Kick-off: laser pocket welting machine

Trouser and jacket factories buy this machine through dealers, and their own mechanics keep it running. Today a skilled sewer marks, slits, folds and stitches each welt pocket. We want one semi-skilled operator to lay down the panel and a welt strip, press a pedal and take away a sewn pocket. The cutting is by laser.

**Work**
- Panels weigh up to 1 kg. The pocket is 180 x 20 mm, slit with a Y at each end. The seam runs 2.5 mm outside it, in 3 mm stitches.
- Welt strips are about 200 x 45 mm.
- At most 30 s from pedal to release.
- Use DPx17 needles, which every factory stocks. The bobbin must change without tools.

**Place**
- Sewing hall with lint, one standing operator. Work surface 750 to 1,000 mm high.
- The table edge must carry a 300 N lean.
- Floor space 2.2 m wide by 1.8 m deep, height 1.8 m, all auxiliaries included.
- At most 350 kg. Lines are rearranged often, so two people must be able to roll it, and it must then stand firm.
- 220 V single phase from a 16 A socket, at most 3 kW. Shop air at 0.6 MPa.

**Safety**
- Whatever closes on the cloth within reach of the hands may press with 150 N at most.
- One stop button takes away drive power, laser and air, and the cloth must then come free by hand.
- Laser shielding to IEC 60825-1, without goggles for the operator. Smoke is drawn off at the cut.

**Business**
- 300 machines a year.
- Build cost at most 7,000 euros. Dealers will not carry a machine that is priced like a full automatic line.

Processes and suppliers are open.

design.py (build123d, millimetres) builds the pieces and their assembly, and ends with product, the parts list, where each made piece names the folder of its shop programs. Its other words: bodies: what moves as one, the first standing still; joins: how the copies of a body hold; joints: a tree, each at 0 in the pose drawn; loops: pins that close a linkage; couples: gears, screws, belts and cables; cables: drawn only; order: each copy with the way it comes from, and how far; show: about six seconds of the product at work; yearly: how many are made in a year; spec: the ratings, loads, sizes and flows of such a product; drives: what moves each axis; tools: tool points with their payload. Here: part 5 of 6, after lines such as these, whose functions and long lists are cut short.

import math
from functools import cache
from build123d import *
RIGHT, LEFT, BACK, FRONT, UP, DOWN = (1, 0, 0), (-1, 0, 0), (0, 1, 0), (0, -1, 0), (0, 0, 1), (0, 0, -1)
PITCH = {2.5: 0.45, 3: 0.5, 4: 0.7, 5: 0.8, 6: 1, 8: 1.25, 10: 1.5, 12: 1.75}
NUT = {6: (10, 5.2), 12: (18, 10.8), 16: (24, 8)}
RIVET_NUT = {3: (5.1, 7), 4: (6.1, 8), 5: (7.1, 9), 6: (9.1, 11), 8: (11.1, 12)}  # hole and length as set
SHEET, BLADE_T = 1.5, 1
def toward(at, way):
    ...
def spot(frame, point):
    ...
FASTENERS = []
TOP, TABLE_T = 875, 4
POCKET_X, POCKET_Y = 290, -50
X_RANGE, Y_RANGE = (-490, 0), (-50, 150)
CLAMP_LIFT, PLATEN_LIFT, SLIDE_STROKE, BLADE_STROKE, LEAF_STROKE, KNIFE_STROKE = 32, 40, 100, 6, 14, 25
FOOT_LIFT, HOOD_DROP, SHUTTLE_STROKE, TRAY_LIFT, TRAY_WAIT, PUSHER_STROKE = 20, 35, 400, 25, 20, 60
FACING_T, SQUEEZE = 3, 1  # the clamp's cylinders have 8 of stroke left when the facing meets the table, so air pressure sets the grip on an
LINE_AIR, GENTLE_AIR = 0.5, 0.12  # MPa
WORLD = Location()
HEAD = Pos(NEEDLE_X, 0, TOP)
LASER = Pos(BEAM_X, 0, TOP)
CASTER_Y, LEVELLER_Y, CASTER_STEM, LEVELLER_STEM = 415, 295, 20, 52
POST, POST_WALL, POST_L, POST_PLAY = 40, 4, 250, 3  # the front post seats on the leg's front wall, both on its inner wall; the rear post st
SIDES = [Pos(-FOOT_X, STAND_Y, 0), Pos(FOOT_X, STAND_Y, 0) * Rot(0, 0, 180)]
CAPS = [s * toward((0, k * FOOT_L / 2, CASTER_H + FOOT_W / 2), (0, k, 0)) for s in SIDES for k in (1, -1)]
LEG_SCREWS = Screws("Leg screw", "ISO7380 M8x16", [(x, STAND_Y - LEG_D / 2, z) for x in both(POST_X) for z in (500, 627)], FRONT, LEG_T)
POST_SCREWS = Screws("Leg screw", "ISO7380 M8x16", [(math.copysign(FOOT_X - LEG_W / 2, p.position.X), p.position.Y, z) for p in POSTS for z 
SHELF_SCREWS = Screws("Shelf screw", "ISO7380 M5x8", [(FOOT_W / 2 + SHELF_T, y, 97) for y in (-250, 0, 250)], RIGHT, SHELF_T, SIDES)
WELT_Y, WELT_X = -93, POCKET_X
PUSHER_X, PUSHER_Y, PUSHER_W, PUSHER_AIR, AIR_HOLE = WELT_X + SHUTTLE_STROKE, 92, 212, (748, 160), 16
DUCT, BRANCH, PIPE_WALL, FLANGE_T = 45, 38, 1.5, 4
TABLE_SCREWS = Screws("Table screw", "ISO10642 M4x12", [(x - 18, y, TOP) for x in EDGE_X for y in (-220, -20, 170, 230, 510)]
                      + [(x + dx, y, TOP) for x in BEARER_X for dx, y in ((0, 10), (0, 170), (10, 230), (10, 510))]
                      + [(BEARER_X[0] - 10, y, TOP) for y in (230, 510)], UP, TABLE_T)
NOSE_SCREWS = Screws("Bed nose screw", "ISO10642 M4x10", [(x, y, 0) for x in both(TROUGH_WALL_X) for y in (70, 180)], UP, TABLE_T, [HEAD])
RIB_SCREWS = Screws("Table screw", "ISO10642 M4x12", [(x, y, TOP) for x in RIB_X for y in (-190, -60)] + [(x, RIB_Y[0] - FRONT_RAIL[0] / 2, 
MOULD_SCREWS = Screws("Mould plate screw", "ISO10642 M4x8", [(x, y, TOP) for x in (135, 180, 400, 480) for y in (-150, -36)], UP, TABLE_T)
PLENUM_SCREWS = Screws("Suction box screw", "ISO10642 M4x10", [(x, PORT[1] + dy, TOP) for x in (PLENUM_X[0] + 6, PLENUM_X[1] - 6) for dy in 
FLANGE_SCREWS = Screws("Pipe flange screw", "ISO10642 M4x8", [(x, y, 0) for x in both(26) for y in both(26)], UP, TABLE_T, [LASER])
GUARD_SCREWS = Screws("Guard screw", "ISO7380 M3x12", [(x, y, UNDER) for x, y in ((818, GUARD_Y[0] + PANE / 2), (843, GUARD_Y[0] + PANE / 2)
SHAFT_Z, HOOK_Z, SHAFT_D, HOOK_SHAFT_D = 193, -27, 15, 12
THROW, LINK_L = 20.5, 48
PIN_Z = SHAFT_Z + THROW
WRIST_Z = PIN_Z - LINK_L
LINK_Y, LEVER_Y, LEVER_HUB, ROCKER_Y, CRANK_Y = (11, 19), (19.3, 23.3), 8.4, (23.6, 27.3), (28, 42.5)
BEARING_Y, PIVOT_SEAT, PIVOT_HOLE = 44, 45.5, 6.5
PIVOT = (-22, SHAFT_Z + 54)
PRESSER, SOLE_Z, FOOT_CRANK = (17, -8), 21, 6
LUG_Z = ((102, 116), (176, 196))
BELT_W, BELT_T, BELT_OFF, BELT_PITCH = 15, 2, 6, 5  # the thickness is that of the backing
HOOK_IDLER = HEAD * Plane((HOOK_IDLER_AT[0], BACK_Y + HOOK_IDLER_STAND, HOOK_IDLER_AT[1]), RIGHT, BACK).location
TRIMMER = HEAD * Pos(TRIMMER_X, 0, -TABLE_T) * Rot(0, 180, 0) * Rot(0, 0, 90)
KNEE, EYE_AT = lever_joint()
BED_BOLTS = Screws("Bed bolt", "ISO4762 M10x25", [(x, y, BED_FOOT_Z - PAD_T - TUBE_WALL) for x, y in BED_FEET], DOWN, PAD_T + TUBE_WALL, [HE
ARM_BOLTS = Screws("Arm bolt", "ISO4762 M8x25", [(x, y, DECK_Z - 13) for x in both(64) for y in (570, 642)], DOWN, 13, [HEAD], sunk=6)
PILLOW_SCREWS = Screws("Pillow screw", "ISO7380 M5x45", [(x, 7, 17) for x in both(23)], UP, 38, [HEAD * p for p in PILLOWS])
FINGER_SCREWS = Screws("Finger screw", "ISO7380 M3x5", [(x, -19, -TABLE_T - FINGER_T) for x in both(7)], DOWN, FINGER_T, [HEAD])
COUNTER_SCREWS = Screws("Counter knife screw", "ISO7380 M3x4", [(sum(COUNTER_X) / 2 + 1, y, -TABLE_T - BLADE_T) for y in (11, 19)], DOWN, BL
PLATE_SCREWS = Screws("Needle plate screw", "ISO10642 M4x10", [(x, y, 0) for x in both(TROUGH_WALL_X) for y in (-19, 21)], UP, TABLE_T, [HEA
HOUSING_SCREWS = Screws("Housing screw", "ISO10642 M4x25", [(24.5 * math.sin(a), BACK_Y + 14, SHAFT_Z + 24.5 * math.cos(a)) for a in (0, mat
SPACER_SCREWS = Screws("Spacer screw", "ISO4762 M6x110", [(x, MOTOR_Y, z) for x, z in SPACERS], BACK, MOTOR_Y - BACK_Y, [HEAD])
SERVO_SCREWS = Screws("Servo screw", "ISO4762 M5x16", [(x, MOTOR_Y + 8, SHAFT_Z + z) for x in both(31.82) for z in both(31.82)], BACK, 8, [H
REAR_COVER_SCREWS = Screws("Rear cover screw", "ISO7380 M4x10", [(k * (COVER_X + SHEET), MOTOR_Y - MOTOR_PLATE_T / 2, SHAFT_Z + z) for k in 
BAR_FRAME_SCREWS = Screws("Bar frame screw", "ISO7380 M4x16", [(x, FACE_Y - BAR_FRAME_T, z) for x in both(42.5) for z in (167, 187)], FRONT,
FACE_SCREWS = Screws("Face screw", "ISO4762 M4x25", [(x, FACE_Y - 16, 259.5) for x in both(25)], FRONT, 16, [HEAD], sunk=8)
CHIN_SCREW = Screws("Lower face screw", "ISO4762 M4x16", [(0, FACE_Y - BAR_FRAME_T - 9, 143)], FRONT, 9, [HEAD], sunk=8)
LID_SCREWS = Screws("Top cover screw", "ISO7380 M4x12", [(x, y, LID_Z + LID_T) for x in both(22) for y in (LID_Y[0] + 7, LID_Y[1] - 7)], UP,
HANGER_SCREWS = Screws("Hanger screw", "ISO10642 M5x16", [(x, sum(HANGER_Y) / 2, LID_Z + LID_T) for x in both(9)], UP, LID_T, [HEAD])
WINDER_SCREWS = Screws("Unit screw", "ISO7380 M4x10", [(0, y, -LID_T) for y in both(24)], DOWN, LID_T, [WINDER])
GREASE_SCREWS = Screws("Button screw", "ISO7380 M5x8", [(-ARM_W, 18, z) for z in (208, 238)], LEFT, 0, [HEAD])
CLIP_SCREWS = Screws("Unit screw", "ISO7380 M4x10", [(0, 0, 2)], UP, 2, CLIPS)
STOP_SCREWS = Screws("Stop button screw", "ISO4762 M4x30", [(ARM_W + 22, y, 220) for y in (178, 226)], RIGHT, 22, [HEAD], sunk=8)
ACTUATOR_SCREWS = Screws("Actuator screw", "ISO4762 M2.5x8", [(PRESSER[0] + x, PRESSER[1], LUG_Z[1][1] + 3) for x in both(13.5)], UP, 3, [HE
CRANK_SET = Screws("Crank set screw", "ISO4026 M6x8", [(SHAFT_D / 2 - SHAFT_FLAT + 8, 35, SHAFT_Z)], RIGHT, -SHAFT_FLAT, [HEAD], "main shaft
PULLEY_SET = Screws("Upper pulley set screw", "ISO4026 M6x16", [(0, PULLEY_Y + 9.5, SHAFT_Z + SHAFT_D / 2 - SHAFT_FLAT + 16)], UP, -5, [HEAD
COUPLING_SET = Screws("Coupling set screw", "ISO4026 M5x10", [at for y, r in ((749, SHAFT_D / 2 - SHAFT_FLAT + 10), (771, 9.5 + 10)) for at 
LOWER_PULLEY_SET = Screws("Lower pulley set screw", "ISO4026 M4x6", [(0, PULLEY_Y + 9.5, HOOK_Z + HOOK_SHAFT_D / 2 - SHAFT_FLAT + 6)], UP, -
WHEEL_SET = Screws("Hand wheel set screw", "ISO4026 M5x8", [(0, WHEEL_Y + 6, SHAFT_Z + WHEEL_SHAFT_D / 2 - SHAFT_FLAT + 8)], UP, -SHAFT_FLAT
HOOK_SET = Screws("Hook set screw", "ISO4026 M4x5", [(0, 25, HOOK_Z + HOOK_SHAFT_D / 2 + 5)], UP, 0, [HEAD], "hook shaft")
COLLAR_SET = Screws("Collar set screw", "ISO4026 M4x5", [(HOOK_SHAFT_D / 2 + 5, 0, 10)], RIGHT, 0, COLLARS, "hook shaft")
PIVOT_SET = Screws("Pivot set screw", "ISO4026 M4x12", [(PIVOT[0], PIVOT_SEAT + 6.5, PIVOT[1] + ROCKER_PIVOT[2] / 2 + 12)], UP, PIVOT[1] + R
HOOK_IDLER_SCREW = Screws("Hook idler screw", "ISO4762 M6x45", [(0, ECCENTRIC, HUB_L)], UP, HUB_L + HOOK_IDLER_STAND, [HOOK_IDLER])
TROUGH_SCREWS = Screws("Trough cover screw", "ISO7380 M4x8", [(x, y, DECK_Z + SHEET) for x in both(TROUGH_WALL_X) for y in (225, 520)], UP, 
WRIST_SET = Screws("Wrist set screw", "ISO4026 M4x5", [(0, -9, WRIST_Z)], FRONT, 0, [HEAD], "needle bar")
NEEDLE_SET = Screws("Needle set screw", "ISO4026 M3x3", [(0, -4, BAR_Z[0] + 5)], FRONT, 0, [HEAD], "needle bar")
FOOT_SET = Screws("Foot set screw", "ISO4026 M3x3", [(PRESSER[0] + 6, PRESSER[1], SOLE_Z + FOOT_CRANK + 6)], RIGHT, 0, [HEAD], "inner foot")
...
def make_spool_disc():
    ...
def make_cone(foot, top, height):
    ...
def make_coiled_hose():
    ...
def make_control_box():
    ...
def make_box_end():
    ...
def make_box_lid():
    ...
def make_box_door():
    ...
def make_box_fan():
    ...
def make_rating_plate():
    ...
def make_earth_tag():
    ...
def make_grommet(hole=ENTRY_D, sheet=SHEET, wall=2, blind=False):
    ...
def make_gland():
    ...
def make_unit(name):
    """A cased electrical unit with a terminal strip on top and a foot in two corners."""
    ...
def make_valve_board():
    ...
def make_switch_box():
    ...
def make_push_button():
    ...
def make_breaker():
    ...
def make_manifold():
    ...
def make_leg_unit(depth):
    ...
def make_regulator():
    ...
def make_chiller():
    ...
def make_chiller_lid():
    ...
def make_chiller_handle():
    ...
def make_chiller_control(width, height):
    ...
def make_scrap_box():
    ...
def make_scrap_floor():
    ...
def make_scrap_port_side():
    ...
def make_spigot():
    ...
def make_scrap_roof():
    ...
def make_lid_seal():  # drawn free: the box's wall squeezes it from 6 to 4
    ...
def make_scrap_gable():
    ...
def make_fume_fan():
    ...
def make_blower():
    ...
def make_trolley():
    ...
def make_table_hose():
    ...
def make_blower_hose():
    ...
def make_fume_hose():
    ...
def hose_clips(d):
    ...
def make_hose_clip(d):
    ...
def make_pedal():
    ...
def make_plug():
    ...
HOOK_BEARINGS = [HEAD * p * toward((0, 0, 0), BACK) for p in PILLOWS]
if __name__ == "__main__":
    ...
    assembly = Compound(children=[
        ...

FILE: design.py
        LASER * AIR_PORT * make_air_fitting(),  # Air fitting-1
        WORLD * make_marker_bar(),  # Marker bar-1
        WORLD * make_bar_post(),  # Bar post-1
        WORLD * make_bar_cleat(),  # Bar cleat-1
        *[p * make_toggle() for p in TOGGLES],  # Toggle
        *[p * make_toggle_nut() for p in TOGGLES],  # Toggle nut
        *[p * make_marker() for p in MARKERS],  # Marker
        PANEL * make_panel_bracket(),  # Panel bracket-1
        PANEL * make_touch_panel(),  # Touch panel-1
        PANEL * make_touch_glass(),  # Touch glass-1
        LAMP * make_lamp_base(),  # Lamp base-1
        LAMP * make_disc(20, 3),  # Lamp magnet-1
        LAMP * make_lamp_neck(),  # Lamp neck-1
        LAMP * make_lamp_head(),  # Lamp head-1
        Pos(*POLE, 0) * make_pole(),  # Pole-1
        THREAD_ARMS[0] * make_pole_sleeve(),  # Pole sleeve-1
        *[p * make_thread_arm() for p in THREAD_ARMS],  # Thread arm
        *[p * Pos(0, 0, SPOOL_PIN_L - ARM_H) * make_studding(6, SPOOL_PIN_L) for p in SPOOLS],  # Spool pin
        *[p * make_spool_disc() for p in SPOOLS],  # Spool disc
        *[p * Pos(0, 0, z) * make_nut(6) for z in (0, NUT[6][1] + SHEET) for p in SPOOLS],  # Spool nut
        SPOOLS[0] * make_cone(34, 32, 108),  # Black cone-1
        SPOOLS[1] * make_cone(54, 40, 110),  # White cone-1
        COIL * make_coiled_hose(),  # Coiled hose-1
        WORLD * make_control_box(),  # Control box-1
        *[Pos(x, 0, 0) * make_box_end() for x in (BOX_X[0], BOX_X[1] - SHEET)],  # Box end
        WORLD * make_box_lid(),  # Box lid-1
        WORLD * make_box_door(),  # Box door-1
        *[toward((BOX_X[1], y, ENTRY_Z), RIGHT) * make_grommet(blind=True) for y in END_HOLES_Y],  # Blind grommet
        *[p * make_earth_tag() for p in EARTHS],  # Earth tag
        *[p * Pos(0, 0, -WASHER_T) * make_ring(5.3, 10, WASHER_T) for p in EARTHS],  # Earth washer
        BOX_FAN * make_box_fan(),  # Box fan-1
        WORLD * make_rating_plate(),  # Rating plate-1
        *[p * make_grommet() for p in GROMMETS],  # Grommet
        *[p * make_gland() for p in GLANDS],  # Mains gland
        Pos(*PUSHER_AIR, TOP) * make_grommet(AIR_HOLE, TABLE_T),  # Table grommet-1
        *[p * GLAND_NUT * make_nut(16) for p in GLANDS],  # Gland nut
        UNIT_AT["Servo drive"] * make_unit("Servo drive"),  # Servo drive-1
        UNIT_AT["Y drive"] * make_unit("Y drive"),  # Y drive-1
        UNIT_AT["X drive"] * make_unit("X drive"),  # X drive-1
        UNIT_AT["Motion controller"] * make_unit("Motion controller"),  # Motion controller-1
        UNIT_AT["Motor supply"] * make_unit("Motor supply"),  # Motor supply-1
        UNIT_AT["Logic supply"] * make_unit("Logic supply"),  # Logic supply-1
        UNIT_AT["Contactor"] * make_unit("Contactor"),  # Contactor-1
        UNIT_AT["Safety relay"] * make_unit("Safety relay"),  # Safety relay-1
        UNIT_AT["Fuse block"] * make_unit("Fuse block"),  # Fuse block-1
        UNIT_AT["Mains filter"] * make_unit("Mains filter"),  # Mains filter-1
        UNIT_AT["Foot drive"] * make_unit("Foot drive"),  # Foot drive-1
        BOARD * make_valve_board(),  # Valve board-1
        *[BOARD * Pos(x, y, -STANDOFF_H) * make_ring(3, 4.2, STANDOFF_H) for x, y in BOARD_HOLES],  # Standoff
        SWITCH_BOX * make_switch_box(),  # Switch box-1
        SWITCH_BOX * Pos(-31, 0, 0) * make_push_button(),  # Off button-1
        SWITCH_BOX * Pos(-4, 0, 0) * make_push_button(),  # On button-1
        BREAKER * make_breaker(),  # Breaker-1
        MANIFOLD * make_manifold(),  # Valve manifold-1
        DUMP_VALVE * make_leg_unit(DUMP_DEPTH),  # Dump valve-1
        SENSOR_BOX * make_leg_unit(SENSOR_DEPTH),  # Sensor box-1
        *[p * make_regulator() for p in REGULATORS],  # Regulator
        CHILLER * make_chiller(),  # Chiller-1
        CHILLER * make_chiller_lid(),  # Chiller lid-1
        *[CHILLER * Pos(0, y, CHILLER_SIZE[2] + 3) * make_chiller_handle() for y in (60, 330)],  # Chiller handle
        CHILLER * Pos(-65, 0, 232) * make_chiller_control(78, 32),  # Chiller display-1
        CHILLER * Pos(90, 0, 225) * make_chiller_control(32, 26),  # Chiller switch-1
        SCRAP * make_scrap_box(),  # Scrap box-1
        SCRAP * make_scrap_floor(),  # Scrap floor-1
        SCRAP * make_scrap_port_side(),  # Scrap port side-1
        *[SCRAP * toward((SHEET - SCRAP_SIZE[0] / 2, y, z), LEFT) * make_spigot() for y, z in SCRAP_PORTS],  # Spigot
        SCRAP * make_scrap_roof(),  # Scrap roof-1
        *[SCRAP * Pos(0, y, 0) * make_scrap_gable() for y in (SCRAP_SIZE[1] / 2, -SCRAP_SIZE[1] / 2 - SHEET)],  # Scrap gable
        *[SCRAP * Rot(0, 0, a) * make_lid_seal() for a in (0, 180)],  # Lid seal
        FAN * make_fume_fan(),  # Fume fan-1
        TROLLEY * make_trolley(),  # Trolley-1
        *[TROLLEY * Pos(x, y, TROLLEY_SIZE[2]) * make_nut(12) for x, y in TROLLEY_HOLES],  # Caster nut
        BLOWER * make_blower(),  # Blower-1
        WORLD * make_table_hose(),  # Table hose-1
        WORLD * make_blower_hose(),  # Blower hose-1
        WORLD * make_fume_hose(),  # Fume hose-1
        *[p * make_hose_clip(DUCT) for p in hose_clips(DUCT)],  # Hose clip
        *[p * make_hose_clip(BRANCH) for p in hose_clips(BRANCH)],  # Small hose clip
        PEDAL * make_pedal(),  # Pedal-1
        PLUG * make_plug(),  # Plug-1
        *[p * make_rivet_nut(3) for p, host in RIVET_NUTS[3]],  # Rivet nut M3
        *[p * make_rivet_nut(4) for p, host in RIVET_NUTS[4]],  # Rivet nut M4
        *[p * make_rivet_nut(5) for p, host in RIVET_NUTS[5]],  # Rivet nut M5
        *[p * make_rivet_nut(6) for p, host in RIVET_NUTS[6]],  # Rivet nut M6
        *[p * make_rivet_nut(8) for p, host in RIVET_NUTS[8]],  # Rivet nut M8
        *LEG_SCREWS.copies(),  # Leg screw
        *POST_SCREWS.copies(),  # Leg screw
        *SHELF_SCREWS.copies(),  # Shelf screw
        *TABLE_SCREWS.copies(),  # Table screw
        *NOSE_SCREWS.copies(),  # Bed nose screw
        *RIB_SCREWS.copies(),  # Table screw
        *MOULD_SCREWS.copies(),  # Mould plate screw
        *PLENUM_SCREWS.copies(),  # Suction box screw
        *FLANGE_SCREWS.copies(),  # Pipe flange screw
        *GUARD_SCREWS.copies(),  # Guard screw
        *BED_BOLTS.copies(),  # Bed bolt
        *ARM_BOLTS.copies(),  # Arm bolt
        *PILLOW_SCREWS.copies(),  # Pillow screw
        *FINGER_SCREWS.copies(),  # Finger screw
        *COUNTER_SCREWS.copies(),  # Counter knife screw
        *PLATE_SCREWS.copies(),  # Needle plate screw
        *HOUSING_SCREWS.copies(),  # Housing screw
        *SPACER_SCREWS.copies(),  # Spacer screw
        *SERVO_SCREWS.copies(),  # Servo screw
        *REAR_COVER_SCREWS.copies(),  # Rear cover screw
        *BAR_FRAME_SCREWS.copies(),  # Bar frame screw
        *FACE_SCREWS.copies(),  # Face screw
        *CHIN_SCREW.copies(),  # Lower face screw
        *LID_SCREWS.copies(),  # Top cover screw
        *HANGER_SCREWS.copies(),  # Hanger screw
        *WINDER_SCREWS.copies(),  # Unit screw
        *GREASE_SCREWS.copies(),  # Button screw
        *CLIP_SCREWS.copies(),  # Unit screw
        *STOP_SCREWS.copies(),  # Stop button screw
        *ACTUATOR_SCREWS.copies(),  # Actuator screw
        *CRANK_SET.copies(),  # Crank set screw
        *PULLEY_SET.copies(),  # Upper pulley set screw
        *COUPLING_SET.copies(),  # Coupling set screw
        *LOWER_PULLEY_SET.copies(),  # Lower pulley set screw
        *WHEEL_SET.copies(),  # Hand wheel set screw
        *HOOK_SET.copies(),  # Hook set screw
        *COLLAR_SET.copies(),  # Collar set screw
        *PIVOT_SET.copies(),  # Pivot set screw
        *HOOK_IDLER_SCREW.copies(),  # Hook idler screw
        *TROUGH_SCREWS.copies(),  # Trough cover screw
        *WRIST_SET.copies(),  # Wrist set screw
        *NEEDLE_SET.copies(),  # Needle set screw
        *FOOT_SET.copies(),  # Foot set screw
        *Y_RAIL_SCREWS.copies(),  # Y rail screw
        *X_RAIL_SCREWS.copies(),  # X rail screw
        *X_STOP_SCREWS.copies(),  # X rail screw
        *Y_STOP_SCREWS.copies(),  # Y rail screw
        *SADDLE_SCREWS.copies(),  # Saddle screw
        *X_BLOCK_SCREWS.copies(),  # Carriage screw
        *BEAM_SCREWS.copies(),  # Beam screw
        *CARRIAGE_SCREWS.copies(),  # Carriage top screw
        *X_GRIP_SCREWS.copies(),  # X belt screw
        *Y_GRIP_SCREWS.copies(),  # Y belt screw
        *X_BRACKET_SCREWS.copies(),  # X bracket screw
        *Y_BRACKET_SCREWS.copies(),  # Y bracket screw
        *X_MOTOR_SCREWS.copies(),  # X motor screw
        *Y_MOTOR_SCREWS.copies(),  # Y motor screw
        *X_PULLEY_SET.copies(),  # X pulley set screw
        *Y_PULLEY_SET.copies(),  # Y pulley set screw
        *IDLER_SCREWS.copies(),  # Idler screw
        *NIP_GUARD_SCREWS.copies(),  # Nip guard screw
        *SENSOR_SCREWS.copies(),  # Home switch screw
        *MOTOR_COVER_SCREWS.copies(),  # Motor cover screw
        *DISTRIBUTOR_SCREWS.copies(),  # Distributor screw
        *YOKE_SCREWS.copies(),  # Yoke screw
        *LIFT_SCREWS.copies(),  # Lift cylinder screw
        *PLATEN_LIFT_SCREWS.copies(),  # Platen cylinder screw
        *FRAME_SCREWS.copies(),  # Clamp frame screw
        *WINDOW_SCREWS.copies(),  # Window plate screw
        *FLAT_SCREWS.copies(),  # Flat cylinder screw
        *BLADE_SCREWS.copies(),  # Blade screw
        *SLIDER_SCREWS.copies(),  # Platen slide screw
        *ARM_SCREWS.copies(),  # Platen arm screw
        *PUSHER_SCREWS.copies(),  # Pusher cylinder screw
        *TONGUE_SCREWS.copies(),  # Tongue screw
        *SHUTTLE_RAIL_SCREWS.copies(),  # Shuttle rail screw
        *SLIDE_SCREWS.copies(),  # Shuttle plate screw
        *TRAY_LIFT_SCREWS.copies(),  # Tray cylinder screw
        *TRAY_SCREWS.copies(),  # Tray screw
        *LUG_SCREWS.copies(),  # Lug screw
        *ROD_SCREW.copies(),  # Rod end screw
        *LONG_SCREWS.copies(),  # Shuttle cylinder screw
        *BRACKET_SCREWS.copies(),  # Laser bracket screw
        *LASER_BASE_SCREWS.copies(),  # Laser base screw
        *SADDLE_BOLTS.copies(),  # Tube clamp screw
        *NOSE_COVER_SCREWS.copies(),  # Front cover screw
        *TUBE_COVER_SCREWS.copies(),  # Tube cover screw
        *MIRROR_BLOCK_SCREWS.copies(),  # Mirror block screw
        *PULL_SCREWS.copies(),  # Mirror pull screw
        *MIRROR_SET.copies(),  # Mirror ring screw
        *FOCUS_SET.copies(),  # Focus set screw
        *NOZZLE_SET.copies(),  # Nozzle set screw

        *HOOD_CYLINDER_SCREWS.copies(),  # Hood cylinder screw
        *CROSS_SCREWS.copies(),  # Cross bar screw
        *HOOD_SCREWS.copies(),  # Hood screw
        *HV_SCREWS.copies(),  # Laser supply screw
        *BAR_SCREWS.copies(),  # Bar post screw
        *MARKER_SCREWS.copies(),  # Marker screw
        *CLEAT_SCREWS.copies(),  # Button screw
        *PANEL_FOOT_SCREWS.copies(),  # Panel bracket screw
        *PANEL_SCREWS.copies(),  # Panel screw
        *POLE_SCREW.copies(),  # Pole screw
        *THREAD_ARM_SET.copies(),  # Thread arm screw
        *BOX_SCREWS.copies(),  # Control box screw
        *DOOR_SCREWS.copies(),  # Box door screw
        *EARTH_SCREWS.copies(),  # Earth screw
        *UNIT_SCREWS.copies(),  # Unit screw
        *BOX_FAN_SCREWS.copies(),  # Unit screw
        *BOARD_SCREWS.copies(),  # Board screw
        *SWITCH_SCREWS.copies(),  # Switch box screw
        *MANIFOLD_SCREWS.copies(),  # Manifold screw
        *LEG_UNIT_SCREWS.copies(),  # Regulator screw
        *REGULATOR_SCREWS.copies(),  # Regulator screw
        *DRYER_SCREWS.copies(),  # Air assist screw
        *LID_FIX.copies(),  # Scrap lid screw
        *CUP_SET.copies(),  # Scrap cup screw
        *FAN_SCREWS.copies(),  # Fan screw
        *BLOWER_SCREWS.copies(),  # Blower screw
    ])


# ================================================================ pieces
WHITE, GREEN, BLACK, BLUE = "#e4e2d8 paint", "#4f9a7c paint", "#1b1b1d plastic", "#2f7fd0 plastic"
ALU, ANODISED, STEEL, ZINC, STAINLESS = "aluminium 6061-T6", "aluminium", "steel", "zinc steel", "stainless steel"


def made(material, finish, *names):
    return {name: {"folder": name.lower().replace(" ", "_").replace("-", "_"), "material": material, "finish": finish} for name in names}


def unit(what, *parts):
    """A bought unit from its parts: name, finish, grams and, if it has any, threads."""
    return {name: {"bought": what, "finish": finish, "grams": grams, **({"threads": threads[0]} if threads else {})} for name, finish, grams, *threads in parts}


def thread(d, start, end, male=False, pitch=None, frame=WORLD):
    return [{"male": male, "d": d, "pitch": pitch or PITCH[d], "from": spot(frame, start), "to": spot(frame, end)}]


def stud(d, z0, z1, frame=WORLD):
    return thread(d, (0, 0, z0), (0, 0, z1), True, frame=frame)


def nuts(screws, depth, frame=None):
    """The tapped holes that a set of screws finds in a bought part."""
    return [t for p in screws.seen_from(frame) for t in thread(screws.d, (0, 0, -screws.grip), (0, 0, -screws.grip - depth), frame=p)]


def holes(d, places, depth):
    return [t for p in places for t in thread(d, (0, 0, 0), (0, 0, -depth), frame=p)]


BLOCK_THREADS = holes(4, [Pos(p) for p in block_holes(0)], 5)
UNIT_NAMES = {
    "Servo drive": ("AC servo drive 220 V 750 W with safe torque off", 1300), "Y drive": ("closed-loop stepper drive 48 V 8 A", 570), "X drive": ("closed-loop stepper drive 48 V 6 A", 570),
    "Motion controller": ("pattern sewing motion controller 24 V, 4 axes, 24 inputs and 16 outputs", 600), "Motor supply": ("power supply 230 V to 48 V 600 W", 950), "Logic supply": ("power supply 230 V to 24 V 100 W", 340),
    "Contactor": ("contactor 18 A, coil 24 V", 380), "Safety relay": ("safety relay 24 V, 3 safety contacts 6 A and 1 signal contact", 200), "Fuse block": ("fuse block 250 V, 4 ways: 16 A, 2 A, 2 A, 2 A", 180),
    "Mains filter": ("mains filter 250 V 20 A with fuses and earth stud", 300), "Foot drive": ("linear servo drive 24 V 2 A, 5 A peak", 90)}
PIECES = {
    **made("mild steel S235", WHITE, "Foot", "Foot plate", "Post", "Front tube", "Middle tube", "Rear tube", "Side tube", "Riser", "Left outrigger", "Right outrigger", "Shuttle beam", "Bearer", "Edge angle", "Table rib", "Table rail", "Laser bracket", "Marker bar", "Bar post", "Bar cleat", "Yoke", "Top cover"),
    **made("steel DC01", WHITE, "Leg", "Leg side", "Shelf", "Rear cover", "Rear cover side", "Rear cover baffle", "Motor cover", "Motor cover back", "Front cover", "Front panel", "Tube cover", "Rear panel", "Control box", "Box end", "Box lid", "Box door", "Trough cover"),
    **made("mild steel S235", GREEN, "Left rear plate", "Right rear plate"),
    **made("mild steel S235", "#1b1b1d paint", "X bracket", "Y bracket", "Panel bracket", "Trolley", "Nip guard", "Mould plate"),
    **made("mild steel S235", ZINC, "Shuttle lug", "Bed pad", "Pole sleeve"),
    **made("stainless steel 304", STAINLESS, "Table plate", "Table wing", "Pusher blade", "Suction port", "Pipe flange", "Drop pipe", "Pipe branch", "Take-up guard", "Window plate", "Hook finger", "Bobbin hatch", "Hatch ledge",
           "Spool disc", "Scrap box", "Scrap floor", "Scrap port side", "Spigot", "Scrap roof", "Scrap gable", "Mirror spring"),
    **made("stainless steel 420", STAINLESS, "Needle plate", "Long blade", "End blade", "Long leaf", "End leaf"),
    **made("foam", "black rubber", "Clamp facing", "Lid seal"),
    **made("felt", "#8c8c88 plastic", "Pusher wiper"),
    **made("steel C45", "chrome", "Pole"),
    **made("acrylic", "#0b5a24 plastic", "Guard front", "Guard back", "Guard side", "Guard top"),
    **made("cast iron", WHITE, "Arm", "Bed"),
    **made("aluminium A356", "#3d4c68 paint", "Face cover"),
    **made(ALU, "#1c2a5c paint", "Thread arm"),
    **made("hardened shaft steel", STEEL, "Upper shaft", "Hook shaft", "Presser bar", "Guide rod"),
    **made("steel C45", STEEL, "Crank", "Wrist", "Needle bar", "Inner foot", "Shaft collar"),
    **made("bearing steel 100Cr6", STEEL, "Crank pin", "Lever pin", "Rocker pivot"),
    **made("aluminium 7075-T6", ANODISED, "Needle link", "Take-up lever", "Rocker"),
    **made("tool steel O1", STEEL, "Knife", "Counter knife"),
    **made("phosphor bronze", "bronze", "Needle bar bush", "Presser bush"),
    **made(ALU, ANODISED, "Suction box", "Scrap cup", "Bar frame", "Bearing housing", "Shaft hanger", "Hand wheel", "Motor spacer", "Motor plate", "Pillow block", "Saddle", "Belt grip", "Carriage top", "Carriage front", "Shuttle plate", "Welt tray", "Tray floor", "Clamp frame",
           "Laser base", "Mirror block", "Mirror plate", "Mirror ring", "Lens tube", "Lens cell", "Nozzle", "Cross bar", "Hood"),
    **made(ALU, "#1b1b1d paint", "Beam"),
    **made("aluminium 5052-H32", WHITE, "Platen arm"),
    **made("aluminium 5052-H32", ANODISED, "Rating plate"),
    **made("FR4", "green plastic", "Valve board"),
    **{screws.name: {"bought": screws.size} for screws in FASTENERS},
    **{name: {"bought": size} for name, size in {
        "Arm dowel": "ISO2338 8x24", "Bar frame dowel": "ISO2338 4x16", "Beam dowel": "ISO2338 6x20", "Lamp magnet": "MAGNET 20x3", "Spool pin": "ROD M6x110", "Spool nut": "ISO4032 M6", "Mains gland": "GLAND M16", "Gland nut": "ISO4035 M16x1.5", "Caster nut": "ISO4032 M12", "Leveller nut": "ISO4032 M12", "Toggle nut": "ISO4035 M6x0.75",
        "Standoff": "STANDOFF M3x8", "Main bearing inner": "BEARING 6202", "Main bearing outer": "BEARING 6202", "Hook bearing inner": "BEARING 6001", "Hook bearing outer": "BEARING 6001"}.items()},
    **{f"Rivet nut M{d}": {"bought": f"flush rivet nut M{d}", "material": "mild steel S235", "finish": ZINC, "threads": holes(d, [WORLD], length)} for d, (hole, length) in RIVET_NUT.items()},
    **unit("ribbed tube insert 60 x 60", ("Foot cap", "#1f8fd6 plastic", 35)),
    **unit("swivel caster 64 with brake, M12 stem", ("Caster", "blackened steel", 260, stud(12, 0, CASTER_STEM)), ("Caster hub", "#d8d6d0 plastic", 40), ("Caster tyre", "black rubber", 60)),
    **unit("levelling foot M12 x 70", ("Leveller", ZINC, 240, stud(12, -18, LEVELLER_STEM)), ("Leveller pad", "#d9742a plastic", 45)),
    **unit("DPx17 needle, size 18", ("Needle", STEEL, 0.5)),
    **unit("double-capacity rotary hook with bobbin case", ("Hook", STEEL, 75, nuts(HOOK_SET, 5)), ("Hook basket", STEEL, 25), ("Bobbin case", STEEL, 30)),
    **unit("linear servo actuator 20 x 20, 24 V 0.8 A, 7 N, 20 N peak, with encoder and non-rotating ball-spline rod", ("Foot actuator", BLACK, 110), ("Foot actuator rod", STEEL, 8, stud(3, 153, 160, Pos(*PRESSER, 0)))),
    **unit("drawn cup needle bearing HK0808, greased", ("Crank pin bearing", STEEL, 3)),
    **unit("drawn cup needle bearing HK1512, greased", ("Middle bearing", STEEL, 11)),
    **unit("oil-filled sintered bronze bush 7 x 10 x 8", ("Eye bush", "bronze", 2)),
    **unit("oil-filled sintered bronze bush 6 x 9 x 4", ("Knee bush", "bronze", 1)),
    **unit("wick oiler 12 ml, M8", ("Hook oiler", "brass", 45, stud(8, -8, 0))),
    **unit("electric bobbin winder 24 V 5 W with trip switch", ("Bobbin winder", "#55585c paint", 210, nuts(WINDER_SCREWS, 8))),
    **unit("lined P-clip 12", ("Cable clip", ZINC, 6)),
    **unit("AC servo motor 220 V 750 W 2.4 N m, 80 flange, with through shaft and encoder", ("Servo", BLACK, 2700), ("Servo rotor", STEEL, 380)),
    **unit("closed-loop stepper motor 60 frame, 48 V 5 A 4 N m, with encoder", ("X motor", BLACK, 1750), ("X rotor", STEEL, 60)),
    **unit("closed-loop stepper motor 86 frame, 48 V 6 A 4.5 N m, with encoder", ("Y motor", BLACK, 2500), ("Y rotor", STEEL, 120)),
    **unit("jaw coupling 40 x 40, bores 15 and 19", ("Coupling", ANODISED, 110, nuts(COUPLING_SET, 10))),
    **unit("timing pulley HTD 5M, 36 teeth, bore 15", ("Upper pulley", ANODISED, 120, nuts(PULLEY_SET, 20.5))),
    **unit("timing pulley HTD 5M, 18 teeth, bore 12", ("Lower pulley", ANODISED, 28, nuts(LOWER_PULLEY_SET, 8))),
    **unit("timing pulley HTD 5M, 20 teeth, bore 10", ("X pulley", ANODISED, 35, nuts(X_PULLEY_SET, 10))),
    **unit("timing pulley HTD 5M, 20 teeth, bore 14", ("Y pulley", ANODISED, 30, nuts(Y_PULLEY_SET, 8))),
    **unit("ball-bearing tension pulley HTD 5M, 20 teeth, on an eccentric hub", *(p for k in "XY" for p in ((f"{k} idler hub", STEEL, 30), (f"{k} idler", ANODISED, 40)))),
    **unit("ball-bearing tension roller 30 on an eccentric hub", ("Hook idler hub", STEEL, 50), ("Hook idler", ANODISED, 40)),
    **unit("toothed clamp plate for HTD 5M x 15, 14 teeth", ("Belt jaw", ANODISED, 38, nuts(X_GRIP_SCREWS, JAW_T))),
    # The X and Y belts are cut from the roll and their ends meet in the belt grip; they are drawn endless
    **{name: {"bought": f"timing belt HTD 5M x 15, {length} long", "material": "rubber CR", "finish": "black rubber"} for name, length in (("Hook belt", 580), ("X belt", 1465), ("Y belt", 820))},
    **unit("linear guide HGR15 x 340 with HGH15CA blocks", ("Y rail", STEEL, 490), ("Y block", STEEL, 180, BLOCK_THREADS)),
    **unit("linear guide HGR15 x 700 with HGH15CA blocks", ("X rail", STEEL, 1010), ("X block", STEEL, 180, BLOCK_THREADS)),
    **unit("linear guide HGR15 x 520 with HGH15CA block", ("Shuttle rail", STEEL, 755), ("Shuttle block", STEEL, 180, BLOCK_THREADS)),
    **unit("end stop for profile rail 15, with two polyurethane buffer pads, 90 Shore A", ("Bumper", "blackened steel", 48)),
    **unit("inductive home switch 24 V, 4 mm on any metal", ("Home switch", BLACK, 15)),
    **unit("thread tensioner with M6 stud and air release", ("Tensioner", "chrome", 45, stud(6, -8, 0))),
    **unit("thread guide eye with M6 stud", ("Thread guide", "chrome", 4, stud(6, -8, 0))),
    **unit("ceramic thread eyelet, bore 1.6", ("Take-up eyelet", "#ecebe4 plastic", 0.1)),
    **unit("push-in fitting M5 for tube 4", ("Air fitting", "chrome", 4, stud(5, -4, 0))),
    **unit("ring terminal M5 for 2.5 mm2", ("Earth tag", ZINC, 1)),
    **unit("toothed lock washer M5", ("Earth washer", ZINC, 0.3)),  # drawn without its teeth
    **unit("axial fan 80 x 25, 24 V 2.4 W", ("Box fan", BLACK, 85, nuts(BOX_FAN_SCREWS, BOX_FAN_SIZE[1]))),
    **unit("latching stop button in its case, 2 NC contacts 24 V", ("Stop button", "#c0281e plastic", 120)),
    **unit("push-in air distributor, 8 ways", ("Air distributor", ANODISED, 90)),
    **unit("air cylinder with ball-guided slide table, twin pistons 16 x 40, with reed switches", ("Lift cylinder", "#26282b paint", 330), ("Lift rod", "#26282b paint", 300, nuts(FRAME_SCREWS, 10))),
    **unit("air cylinder with ball-guided slide table, twin pistons 12 x 40, with stroke adjuster and reed switches", ("Platen cylinder", "#8a6a3c paint", 200), ("Platen rod", "#8a6a3c paint", 180, nuts(SLIDER_SCREWS, 8, PLATEN_LIFTER))),
    **unit("three-position air cylinder with ball-guided slide table, twin pistons 16 x (20 + 5), with reed switches", ("Tray cylinder", ANODISED, 310), ("Tray rod", STEEL, 270, nuts(TRAY_SCREWS, 10, TRAY_LIFTER))),
    **unit("rodless air cylinder 10 x 100 on a ball guide, with reed switches", ("Platen slide", STEEL, 240), ("Platen slide rod", STEEL, 110, nuts(ARM_SCREWS, 9))),
    **unit("twin-rod air cylinder 10 x 60 with reed switches", ("Pusher cylinder", ANODISED, 150), ("Pusher rod", STEEL, 55, nuts(TONGUE_SCREWS, 8))),
    **{name: part for k, stroke in (("Blade", BLADE_STROKE), ("Leaf", LEAF_STROKE), ("Trimmer", KNIFE_STROKE))
       for name, part in unit(f"flat guided air cylinder 12 x {stroke}, oval piston", (f"{k} cylinder", ANODISED, 18 + stroke), (f"{k} rod", STEEL, 8 + stroke // 4, nuts(BLADE_SCREWS, 5))).items()},
    **unit("hose barb M10 for hose 8", ("Hose barb", "brass", 12, stud(10, -4, 0))),
    **unit("round air cylinder 25 x 400 with adjustable end cushions, mounting blocks and reed switches", ("Shuttle cylinder", ANODISED, 620, nuts(LONG_SCREWS, 8)), ("Shuttle rod", "chrome", 350, nuts(ROD_SCREW, 13))),
    **unit("compact air cylinder 16 x 35 with reed switches", ("Hood cylinder", ANODISED, 90, nuts(HOOD_CYLINDER_SCREWS, 10) + nuts(CROSS_SCREWS, 10)), ("Hood rod", "chrome", 65, nuts(HOOD_SCREWS, 10)[1:])),
    **unit("plain bearing bush 16 x 18 x 8", ("Guide bush", "bronze", 4)),
    **unit("water-cooled CO2 laser tube 100 W, 80 x 1200", ("Laser tube", "clear", 3000)),
    **unit("padded laser tube clamp 80, M8", ("Tube clamp", BLACK, 70, nuts(SADDLE_BOLTS, 11))),
    **unit("CO2 laser supply 230 V, 100 W, 28 mA, with water and guard interlock", ("Laser supply", ANODISED, 2500)),
    **unit("molybdenum mirror 25 x 3", ("Mirror", "chrome", 15)),
    **unit("zinc selenide lens 20, focal length 63.5", ("Lens", "#e0b020 clear", 3)),
    **unit("knurled adjusting screw M4 x 18", ("Mirror adjuster", "brass", 6, stud(4, -3, 14))),
    **unit("snap-in panel meter 0 to 50 mA", ("Current meter", BLACK, 60)),
    **unit("panel potentiometer 10 k, 5 V, 22 mm", ("Power knob", "#e3c020 plastic", 25, thread(22, (0, KNOB_Z, -20), (0, KNOB_Z, 0), True, 1)), ("Knob nut", BLACK, 3, thread(22, (0, KNOB_Z, -SHEET - 4), (0, KNOB_Z, -SHEET), False, 1))),
    **unit("toggle switch 24 V 3 A", ("Toggle", "chrome", 6, thread(6, (0, 0, -BAR_T), (0, 0, 6), True, 0.75))),
    **unit("cross-line marker lamp 24 V 0.5 W on a swivel clamp", ("Marker", BLACK, 80, nuts(MARKER_SCREWS, 8))),
    **unit("touch panel 7 inch, 24 V 8 W, VESA 75", ("Touch panel", BLACK, 750, nuts(PANEL_SCREWS, 9)), ("Touch glass", "#3a4450 plastic", 90)),
    **unit("magnetic gooseneck lamp 24 V 2 W", ("Lamp base", "#e3c020 plastic", 90), ("Lamp neck", "chrome", 45), ("Lamp head", "#35a5dd plastic", 25)),
    **unit("cone of black thread", ("Black cone", BLACK, 60)),
    **unit("cone of white thread", ("White cone", "#ecebe4 plastic", 120)),
    **unit("coiled air hose 8", ("Coiled hose", BLUE, 50)),
    **{name: {"bought": f"rubber grommet {size}", "finish": "black rubber", "grams": 1} for name, size in (
        ("Grommet", "12 x 16"), ("Table grommet", "12 x 16"), ("Laser grommet", "14 x 18"), ("Blind grommet", "16, blind"))},
    **{name: part for key, (what, grams) in UNIT_NAMES.items() for name, part in unit(what, (key, "#55585c paint", grams)).items()},
    **unit("on and off switch box 250 V 16 A", ("Switch box", "#b9a37c paint", 380), ("Off button", "#c0281e plastic", 5), ("On button", BLACK, 5)),
    **unit("circuit breaker C16 with earth leakage trip, cased, 250 V", ("Breaker", "#33363a plastic", 300)),
    **unit("manifold of twelve 5/2 solenoid valves 24 V 2.5 W, in two pressure zones", ("Valve manifold", ANODISED, 2000)),
    **unit("safety dump valve 3/2 G1/4 with soft start, 24 V 2.5 W, exhausts without current", ("Dump valve", ANODISED, 340)),
    **unit("passive sensor junction box, 20 inputs, 24 V", ("Sensor box", BLACK, 140)),
    **unit("air filter regulator G1/4 with gauge and lockable knob, 0.05 to 0.8 MPa", ("Regulator", "#55585c paint", 330)),
    **unit("water chiller 230 V 100 W with flow switch, filled", ("Chiller", "#e8e9ea paint", 14000), ("Chiller lid", "#a9adb2 paint", 900), ("Chiller handle", "#d5d7d9 plastic", 40), ("Chiller display", BLACK, 30), ("Chiller switch", "#1f5a36 plastic", 15)),
    **unit("fume fan 230 V 120 W with filter", ("Fume fan", "#26282b paint", 4000, nuts(FAN_SCREWS, 10))),
    **unit("side channel blower 230 V 750 W with thermal cut-out and relief valve", ("Blower", "#9a9da0 paint", 17000)),
    **{name: {"bought": f"corrugated suction hose {d}", "material": "TPU", "finish": "#cfcbbd plastic", "flexible": True, "grams": grams}
       for name, d, grams in (("Table hose", DUCT, 520), ("Blower hose", DUCT, 560), ("Fume hose", BRANCH, 280))},
    **{name: {"bought": f"worm drive hose clip {size}", "material": "stainless steel 304", "finish": STAINLESS, "flexible": True} for name, size in (("Hose clip", "40-60"), ("Small hose clip", "32-50"))},
    **unit("twin foot switch 24 V", ("Pedal", "#6c6e70 paint", 1300)),
    **unit("mains plug 250 V 16 A with earth", ("Plug", BLACK, 45)),
}
PIECES["Presser bar"]["threads"] = holes(3, [Pos(*PRESSER, 160)], 9)
for name in ("Black cone", "White cone"):
    PIECES[name]["prop"] = True


# ================================================================ what moves as one
def each(name, numbers):
    return [f"{name}-{k}" for k in (range(1, numbers + 1) if isinstance(numbers, int) else numbers)]


def one(*names):
    return [f"{name}-1" for name in names]


BODIES = {
    "frame": [],
    "beam": [*one("Saddle", "Beam", "X bracket", "X motor", "X idler hub", "X belt", "Nip guard", "Home switch"), *each("Y block", 4), *each("X rail", 2), *each("Bumper", 2), *each("Beam dowel", 2), "Belt grip-2", "Belt jaw-2"],
    "carriage": [*one("Carriage top", "Carriage front", "Belt grip", "Belt jaw", "Air distributor", "Yoke", "Platen cylinder"), *each("X block", 4), *each("Lift cylinder", 2)],
    "clamp": [*one("Clamp frame", "Window plate", "Clamp facing"), *each("Lift rod", 2)],
    "platen lift": one("Platen rod", "Platen slide"),
    "platen": [*one("Platen slide rod", "Platen arm"), *each("Blade cylinder", 4)],
    **{name: [f"Blade rod-{k + 1}", blade] for k, (name, blade) in enumerate(zip(BLADES, each("Long blade", 2) + each("End blade", 2)))},
    **{name: [leaf, *(f"Leaf rod-{k + 1}" for k, (body, p) in enumerate(LEAF_SEATS) if body == name)] for name, leaf in zip(LEAVES, each("Long leaf", 2) + each("End leaf", 2))},
    "x rotor": one("X rotor", "X pulley"), "x idler": one("X idler"), "y rotor": one("Y rotor", "Y pulley"), "y idler": one("Y idler"),
    "main shaft": [*one("Upper shaft", "Crank", "Crank pin", "Upper pulley", "Coupling", "Servo rotor", "Hand wheel"), *each("Main bearing inner", 2)],
    "needle link": one("Needle link", "Crank pin bearing", "Eye bush"), "needle bar": one("Needle bar", "Wrist", "Needle"),
    "take-up lever": [*one("Take-up lever", "Take-up eyelet", "Knee bush"), "Crank pin bearing-2"], "rocker": [*one("Rocker", "Lever pin"), *each("Eye bush", (2, 3))],
    "hook shaft": [*one("Hook shaft", "Hook", "Lower pulley"), *each("Hook bearing inner", 3), *each("Shaft collar", 2)], "hook idler": one("Hook idler"),
    "inner foot": one("Presser bar", "Inner foot", "Foot actuator rod"),
    "knife": one("Trimmer rod", "Knife"), "bobbin case": one("Bobbin case"),
    "hood": one("Hood", "Hood rod", "Guide rod"),
    "shuttle": one("Shuttle block", "Shuttle plate", "Shuttle lug", "Shuttle rod", "Tray cylinder"),
    "tray": [*one("Tray rod", "Welt tray", "Tray floor"), "Hose barb-2"],
    "pusher": one("Pusher rod", "Pusher blade", "Pusher wiper"),
}
for screws in FASTENERS:
    for k, name in enumerate(screws.names):
        BODIES[screws.body if isinstance(screws.body, str) else screws.body[k]].append(name)


def joined(how, first, *others):
    return [[first, other, how] for other in others]


def pairs(how, firsts, seconds):
    return [[a, b, how] for a, b in zip(firsts, seconds)]


# All set screws, studs and screws of the head and the feed go in with medium threadlocker.
JOINS = [
    *([f"Rivet nut M{d}-{k + 1}", host, "crimp"] for d, places in RIVET_NUTS.items() for k, (place, host) in enumerate(places)),  # pulled until they bulge behind the wall
    *(j for k in (1, 2) for j in joined("weld", f"Leg-{k}", f"Foot-{k}", f"Leg side-{k}") + joined("weld", f"Leg side-{k}", f"Foot-{k}")),
    *(j for k in (1, 2) for j in joined("weld", f"Side tube-{k}", *one("Front tube", "Middle tube", "Rear tube"), f"Post-{k + 1}")), *joined("weld", "Rear tube-1", *each("Post", (1, 4))),
    *joined("weld", "Front tube-1", *each("Riser", 5)), *pairs("weld", each("Riser", 5), ["Edge angle-1", *each("Bearer", 4)]),
    *joined("weld", "Left outrigger-1", "Side tube-1", "Edge angle-1", "Bearer-1", "Bearer-2"),
    *joined("weld", "Right outrigger-1", "Side tube-2", "Edge angle-2", "Bearer-3", "Bearer-4"),
    *joined("weld", "Shuttle beam-1", "Edge angle-2", "Bearer-3", "Bearer-4"),
    *pairs("weld", each("Table rib", 2), each("Bearer", (2, 4))), *joined("weld", "Table rail-1", *each("Table rib", 2)), ["Hatch ledge-1", "Table plate-1", "weld"], *joined("rests", "Bobbin hatch-1", *one("Bed", "Hatch ledge")),
    *pairs("weld", each("Foot plate", 4), each("Foot", (1, 1, 2, 2))), *pairs("press", each("Foot cap", 4), each("Foot", (1, 1, 2, 2))),
    *(j for side in each("Guard side", 2) for j in joined("glue", side, *one("Guard front", "Guard back", "Guard top"))), *joined("glue", "Guard top-1", *one("Guard front", "Guard back")),
    ["Suction port-1", "Suction box-1", "glue"], *joined("weld", "Drop pipe-1", *one("Pipe flange", "Pipe branch")),
    *joined("press", "Bed-1", *each("Arm dowel", 2)), *joined("press", "Arm-1", *each("Bar frame dowel", 2), "Main bearing outer-1"),
    ["Main bearing outer-2", "Bearing housing-1", "press"], *pairs("press", each("Hook bearing outer", 3), each("Pillow block", 3)),
    *joined("press", "Upper shaft-1", *each("Main bearing inner", 2)), *joined("press", "Hook shaft-1", *each("Hook bearing inner", 3)),  # a push fit on h6 shafting, with retaining compound
    ["Crank pin-1", "Crank-1", "press"], ["Lever pin-1", "Rocker-1", "press"], *joined("press", "Bar frame-1", *each("Needle bar bush", 2), "Presser bush-1"),
    *joined("press", "Needle link-1", *one("Crank pin bearing", "Eye bush")), *joined("press", "Take-up lever-1", "Crank pin bearing-2", "Knee bush-1"), *joined("press", "Rocker-1", *each("Eye bush", (2, 3))),
    ["Middle bearing-1", "Shaft hanger-1", "press"], *joined("press", "Saddle-1", *each("Beam dowel", 2)),
    ["Take-up guard-1", "Arm-1", "glue"], ["Take-up eyelet-1", "Take-up lever-1", "glue"], *joined("weld", "Rear cover-1", *each("Rear cover side", 2)), *pairs("weld", each("Rear cover baffle", 2), each("Rear cover side", 2)),
    ["Motor cover-1", "Motor cover back-1", "weld"],
    *pairs("glue", one("Tray floor", "Clamp facing", "Pusher wiper"), one("Welt tray", "Window plate", "Pusher blade")), *joined("glue", "Scrap roof-1", *each("Lid seal", 2)),
    ["Front panel-1", "Front cover-1", "weld"], ["Rear panel-1", "Tube cover-1", "weld"], ["Current meter-1", "Front panel-1", "snap"],
    *joined("clamp", "Laser tube-1", *each("Tube clamp", 2)), ["Lens cell-1", "Lens tube-1", "glue"],
    *pairs("press", each("Guide bush", 2), one("Cross bar", "Laser base")),
    ["Bar cleat-1", "Bar post-1", "weld"], ["Lamp magnet-1", "Lamp base-1", "glue"], ["Lamp magnet-1", "Front cover-1", "magnet"], ["Touch glass-1", "Touch panel-1", "glue"],

    *pairs("rests", one("Black cone", "White cone"), each("Spool disc", 2)), ["Coiled hose-1", "Right rear plate-1", "rests"],
    *joined("weld", "Control box-1", *each("Box end", 2)), ["Rating plate-1", "Control box-1", "glue"], *joined("press", "Box lid-1", *each("Standoff", 4)),
    *pairs("snap", each("Grommet", len(GROMMETS)), ["Control box-1"] * (len(GROMMETS) - 3) + ["Box end-1"] * 3), *joined("snap", "Box end-2", *each("Blind grommet", 3)),
    ["Table grommet-1", "Table plate-1", "snap"], *joined("snap", "Laser base-1", *each("Laser grommet", 4)),
    *joined("rests", "Shelf-1", *one("Chiller", "Scrap floor")), *joined("weld", "Scrap box-1", *one("Scrap floor", "Scrap port side")), ["Scrap floor-1", "Scrap port side-1", "weld"],
    *joined("weld", "Scrap port side-1", *each("Spigot", 2)), *joined("weld", "Scrap roof-1", *each("Scrap gable", 2)),
    *joined("press", "Table hose-1", "Suction port-1", "Spigot-1"), *joined("press", "Blower hose-1", "Spigot-2", "Blower-1"), *joined("press", "Fume hose-1", "Pipe branch-1", "Fume fan-1"),
    *pairs("clamp", each("Hose clip", 4) + each("Small hose clip", 2), each("Table hose", (1, 1)) + each("Blower hose", (1, 1)) + each("Fume hose", (1, 1))),
]


# ================================================================ axes and drives
def slide(name, on, at, axis, travel, moves=None, **more):
    return {"name": name, "type": "slide", "on": on, "moves": moves or name, "at": at, "axis": axis, "range": travel, **more}


def hinge(name, on, at, axis=BACK, **more):
    return {"name": name, "type": "hinge", "on": on, "moves": name, "at": at, "axis": axis, **more}


def heading(frame, way):
    return tuple(round(b - a, 6) + 0 for a, b in zip(frame.position, (frame * Pos(way)).position))


def drive(joint, fixed, moving, rated, speed, peak=None):
    return {"joint": joint, "by": [fixed, moving], "rated": rated, "peak": peak or rated, "speed": speed}


def thrust(bore, pressure=LINE_AIR, pistons=1):
    """Newtons of an air cylinder."""
    return round(pistons * pressure * math.pi * bore**2 / 4)


ORIGIN = (0, 0, 0)
CLOSED = {"clamp lift": -CLAMP_LIFT}
IN_LINE = {**CLOSED, "platen slide": SLIDE_STROKE, "y feed": -POCKET_Y}
OVER_TRAY = {**CLOSED, "y feed": WELT_Y - POCKET_Y}
JOINTS = [
    slide("y feed", "frame", spot(HEAD, (0, 365, SADDLE_Z)), BACK, Y_RANGE, "beam"),
    slide("x feed", "beam", spot(X_TRACKS[0], (CARRIAGE_X, 0, RAIL)), RIGHT, X_RANGE, "carriage", after=IN_LINE),
    slide("clamp lift", "carriage", spot(LIFTS[0], (0, -TABLES["lift"][2], 40)), UP, (-CLAMP_LIFT - SQUEEZE, 0), "clamp"),
    slide("platen lift", "carriage", spot(PLATEN_LIFTER, (0, -TABLES["platen"][2], 40)), UP, (-PLATEN_LIFT, 0), after=OVER_TRAY),
    slide("platen slide", "platen lift", spot(PLATEN_SLIDER, (0, sum(SLIDER_Y) / 2, 10)), BACK, (0, SLIDE_STROKE), "platen", after=CLOSED),
    *(slide(name, "platen", spot(p, (0, 6 + BLADE_STROKE, 6)), heading(p, BACK), (0, BLADE_STROKE)) for name, p in BLADES.items()),
    *(slide(name, "frame", spot(dict(LEAF_SEATS)[name], (0, 6, 6)), heading(p, FRONT), (0, LEAF_STROKE)) for name, p in LEAVES.items()),
    hinge("main shaft", "frame", spot(HEAD, (0, BEARING_Y + 5, SHAFT_Z)), after={"inner foot": -FOOT_LIFT}),
    hinge("needle link", "main shaft", spot(HEAD, (0, sum(LINK_Y) / 2, PIN_Z))),
    slide("needle bar", "frame", spot(HEAD, (0, 0, LUG_Z[0][1])), UP, (-2 * THROW, 0)),
    hinge("take-up lever", "main shaft", spot(HEAD, (0, sum(LEVER_Y) / 2, PIN_Z))),
    hinge("rocker", "frame", spot(HEAD, (PIVOT[0], 32, PIVOT[1]))),
    hinge("hook shaft", "frame", spot(HOOK_BEARINGS[0], (0, 0, 4))),
    hinge("hook idler", "frame", spot(HOOK_IDLER, (0, 0, BELT_OFF + BELT_W / 2))),
    slide("inner foot", "frame", spot(HEAD, (*PRESSER, LUG_Z[0][1])), UP, (-FOOT_LIFT, 0)),  # its servo follows the main shaft's encoder: down on the cloth for each stitch, up for the feed
    slide("knife", "frame", spot(TRIMMER, (0, 6, 6)), heading(TRIMMER, FRONT), (0, KNIFE_STROKE)),
    slide("bobbin case", "frame", spot(HEAD, (0, 0, HOOK_Z)), FRONT, (0, 18), comes_out=True),
    slide("hood", "frame", spot(LASER, (GUIDE_X, 0, CROSS_Z[1])), UP, (-HOOD_DROP, 0)),
    slide("shuttle", "frame", spot(SHUTTLE_BLOCK, (0, 0, RAIL)), RIGHT, (0, SHUTTLE_STROKE)),
    slide("tray", "shuttle", spot(TRAY_LIFTER, (0, -TABLES["tray"][2], 30)), UP, (0, TRAY_LIFT)),
    slide("pusher", "frame", spot(PUSHER, (0, 0, 10)), FRONT, (0, PUSHER_STROKE)),
    *(hinge(name, on, spot(p, (0, 0, BELT_OFF + BELT_W / 2)), heading(p, UP)) for name, on, p in (("x rotor", "beam", X_DRIVE), ("x idler", "beam", X_IDLER), ("y rotor", "frame", Y_DRIVE), ("y idler", "frame", Y_IDLER))),
]
LOOPS = [{"between": ["needle link", "needle bar"], "at": spot(HEAD, (0, sum(LINK_Y) / 2, WRIST_Z)), "axis": BACK},
         {"between": ["take-up lever", "rocker"], "at": spot(HEAD, (KNEE[0], sum(LEVER_Y) / 2, KNEE[1])), "axis": BACK}]
COUPLES = [{"follows": "hook shaft", "drive": "main shaft", "ratio": 2, "between": one("Lower pulley", "Upper pulley"), "belt": "Hook belt-1"},
           {"follows": "hook idler", "drive": "main shaft", "between": one("Hook idler", "Upper pulley"), "belt": "Hook belt-1", "crossed": True}]
for axis, grip in (("X", "Belt grip-1"), ("Y", "Belt grip-2")):
    COUPLES += [{"follows": f"{axis.lower()} rotor", "drive": f"{axis.lower()} feed", "ratio": 360 / FEED_TRAVEL, "between": [f"{axis} pulley-1", grip], "belt": f"{axis} belt-1"},
                {"follows": f"{axis.lower()} idler", "drive": f"{axis.lower()} rotor", "ratio": 1, "between": one(f"{axis} idler", f"{axis} pulley"), "belt": f"{axis} belt-1"}]
# A stepper gives its holding torque at rest and 70% of it at speed. The feed makes 3 mm stitches up to 1200 a minute along X and 1000 along Y; the head runs 2700 on short ones.
DRIVES = [
    *(drive(f"{axis.lower()} feed", f"{axis} motor-1", f"{axis} rotor-1", round(0.7 * torque * math.tau / FEED_TRAVEL), 500, round(torque * math.tau / FEED_TRAVEL)) for axis, torque in (("Y", 4500), ("X", 4000))),
    drive("main shaft", "Servo-1", "Servo rotor-1", 2.4, 2700 * 6, 7.2),
    drive("inner foot", "Foot actuator-1", "Foot actuator rod-1", 7, 1000, 20),
    drive("clamp lift", "Lift cylinder-1", "Lift rod-1", thrust(16, GENTLE_AIR, 4), 110),  # both slide tables, on one valve
    drive("platen lift", "Platen cylinder-1", "Platen rod-1", thrust(12, GENTLE_AIR, 2), 150),
    drive("platen slide", "Platen slide-1", "Platen slide rod-1", thrust(10), 250),
    *(drive(name, f"Leaf cylinder-{k}", f"Leaf rod-{k}", thrust(12, pistons=count), 80) for name, k, count in zip(LEAVES, (2, 4, 5, 6), (2, 2, 1, 1))),
    *(drive(name, f"Blade cylinder-{k + 1}", f"Blade rod-{k + 1}", thrust(12), 50) for k, name in enumerate(BLADES)),
    drive("knife", "Trimmer cylinder-1", "Trimmer rod-1", thrust(12), 200),
    drive("hood", "Hood cylinder-1", "Hood rod-1", thrust(16), 100),
    drive("shuttle", "Shuttle cylinder-1", "Shuttle rod-1", thrust(25, GENTLE_AIR), 400),
    drive("tray", "Tray cylinder-1", "Tray rod-1", thrust(16, GENTLE_AIR, 2), 100),
    drive("pusher", "Pusher cylinder-1", "Pusher rod-1", thrust(10, GENTLE_AIR, 2), 200),
]


# ================================================================ order of assembly
def put(copies, way=UP, travel=60):
    return [{"put": [copies] if isinstance(copies, str) else copies, "from": way, "travel": travel}]


def along(copies, *path):
    return [{"put": [copies] if isinstance(copies, str) else copies, "path": path}]


def laid(name, how):
    return [{"put": [name], "in_place": how}]


def group(name, first, *steps):
    return [{"group": name, "steps": [{"put": [first] if isinstance(first, str) else first}, *sum(steps, [])]}]


def fit(screws, numbers=None, extra=8):
    """The steps that drive a set of screws home, one for each way they come from."""
    ways = {}
    for k in numbers or range(1, len(screws.places) + 1):
        ways.setdefault(heading(screws.places[k - 1], UP), []).append(screws.names[k - 1])
    return [step for way, copies in ways.items() for step in put(copies, way, screws.length + abs(screws.sunk) + extra)]


def rivet(*hosts):
    """The steps that set the rivet nuts of these pieces."""
    ways = {}
    for d, places in RIVET_NUTS.items():
        for k, (place, host) in enumerate(places):
            if host in hosts:
                ways.setdefault(heading(place, UP), []).append(f"Rivet nut M{d}-{k + 1}")
    return [step for way, copies in ways.items() for step in put(copies, way, 16)]


def earthed(k):
    way = heading(EARTHS[k - 1], UP)
    return put(f"Earth washer-{k}", way, 15) + put(f"Earth tag-{k}", way, 15) + fit(EARTH_SCREWS, (k,))


def gland(k):
    return put(f"Mains gland-{k}", heading(GLANDS[k - 1], UP), 15) + put(f"Gland nut-{k}", heading(GLANDS[k - 1], DOWN), 15)


def rings(name, k):
    return [f"{name} inner-{k}", f"{name} outer-{k}"]


def casters(numbers):
    return [step for k in numbers for step in put([f"{name}-{k}" for name in ("Caster", "Caster hub", "Caster tyre")], DOWN, 30)]


def leveller(k):
    return group(f"leveller {k}", [f"Leveller-{k}", f"Leveller pad-{k}"], put(f"Leveller nut-{k}", UP, 70)) + put(f"@leveller {k}", DOWN)


def leg(k, fittings):
    return group(f"leg {k}", f"Foot-{k}", put(f"Leg-{k}"), put(f"Leg side-{k}", heading(SIDES[k - 1], LEFT)),
                 *(put(f"{name}-{n}", heading(CAPS[n - 1], UP), travel) for name, travel in (("Foot plate", 150), ("Foot cap", 25)) for n in (2 * k - 1, 2 * k)),
                 rivet(f"Leg-{k}", f"Leg side-{k}"), fittings) + put(f"@leg {k}", DOWN, POST_L + 20)


def blade_unit(k):
    name, place = FLAT_RODS[k - 1]
    return group(f"blade {k}", [f"Blade cylinder-{k}", f"Blade rod-{k}"], put(BODIES[name][1], heading(place, FRONT), 20), fit(BLADE_SCREWS, (2 * k - 1, 2 * k))) + put(f"@blade {k}", DOWN, 30)


def leaf_unit(name):
    seats = [k + 1 for k, (body, place) in enumerate(LEAF_SEATS) if body == name]
    screws, outward = [2 * k + n for k in seats for n in (9, 10)], heading(LEAVES[name], BACK)
    cylinders = (put([f"Leaf cylinder-{k}", f"Leaf rod-{k}"], outward, 20) for k in seats)
    return group(name, BODIES[name][0], *cylinders, fit(BLADE_SCREWS, screws)) + put(f"@{name}", DOWN, 30) + fit(FLAT_SCREWS, screws)


MIRROR_WAY = heading(MIRROR, UP)
TOP_FRAME = [
    {"put": one("Front tube")}, *put(each("Side tube", 2)), *put(one("Middle tube", "Rear tube")), *put(each("Post", 4), DOWN), *put(each("Riser", 5)), *put(one("Left outrigger", "Right outrigger")),
    *put(each("Bearer", 4)), *put("Edge angle-1"), *put("Edge angle-2"), *put("Shuttle beam-1", DOWN), *put(each("Table rib", 2)), *put("Table rail-1", FRONT),
    *rivet(*each("Post", 4), *each("Bearer", 4), *one("Front tube", "Middle tube", "Rear tube", "Shuttle beam"))]
CONTROL_BOX = group(
    "control box", "Control box-1", put("Box end-1", LEFT), put("Box end-2", RIGHT), rivet("Control box-1"),
    *(put(f"Grommet-{k + 1}", heading(p, UP), 15) for k, p in enumerate(GROMMETS)), put(each("Blind grommet", 3), RIGHT, 15), earthed(1), *(gland(k) for k in range(1, 12)),
    put("Box fan-1", UP, 110), fit(BOX_FAN_SCREWS),
    group("lid", "Box lid-1", rivet("Box lid-1"), put(each("Standoff", 4), UP, 20), earthed(6), put("Valve board-1", DOWN), fit(BOARD_SCREWS), put(one(*UNITS), DOWN), fit(UNIT_SCREWS)), put("@lid", UP, 80),
    group("door", "Box door-1", rivet("Box door-1"), earthed(7)), put("@door", DOWN), fit(DOOR_SCREWS), put("Rating plate-1", FRONT))
SHUTTLE = [
    *put("Shuttle rail-1", FRONT), *fit(SHUTTLE_RAIL_SCREWS), *put("Shuttle block-1", LEFT, 100), *put("Shuttle plate-1", FRONT), *fit(SLIDE_SCREWS),
    *put(one("Tray cylinder", "Tray rod"), FRONT), *fit(TRAY_LIFT_SCREWS), *put("Shuttle lug-1", LEFT), *fit(LUG_SCREWS),
    *group("tray", "Welt tray-1", put("Tray floor-1", DOWN), put("Hose barb-2", DOWN, 15)), *put("@tray"), *fit(TRAY_SCREWS)]
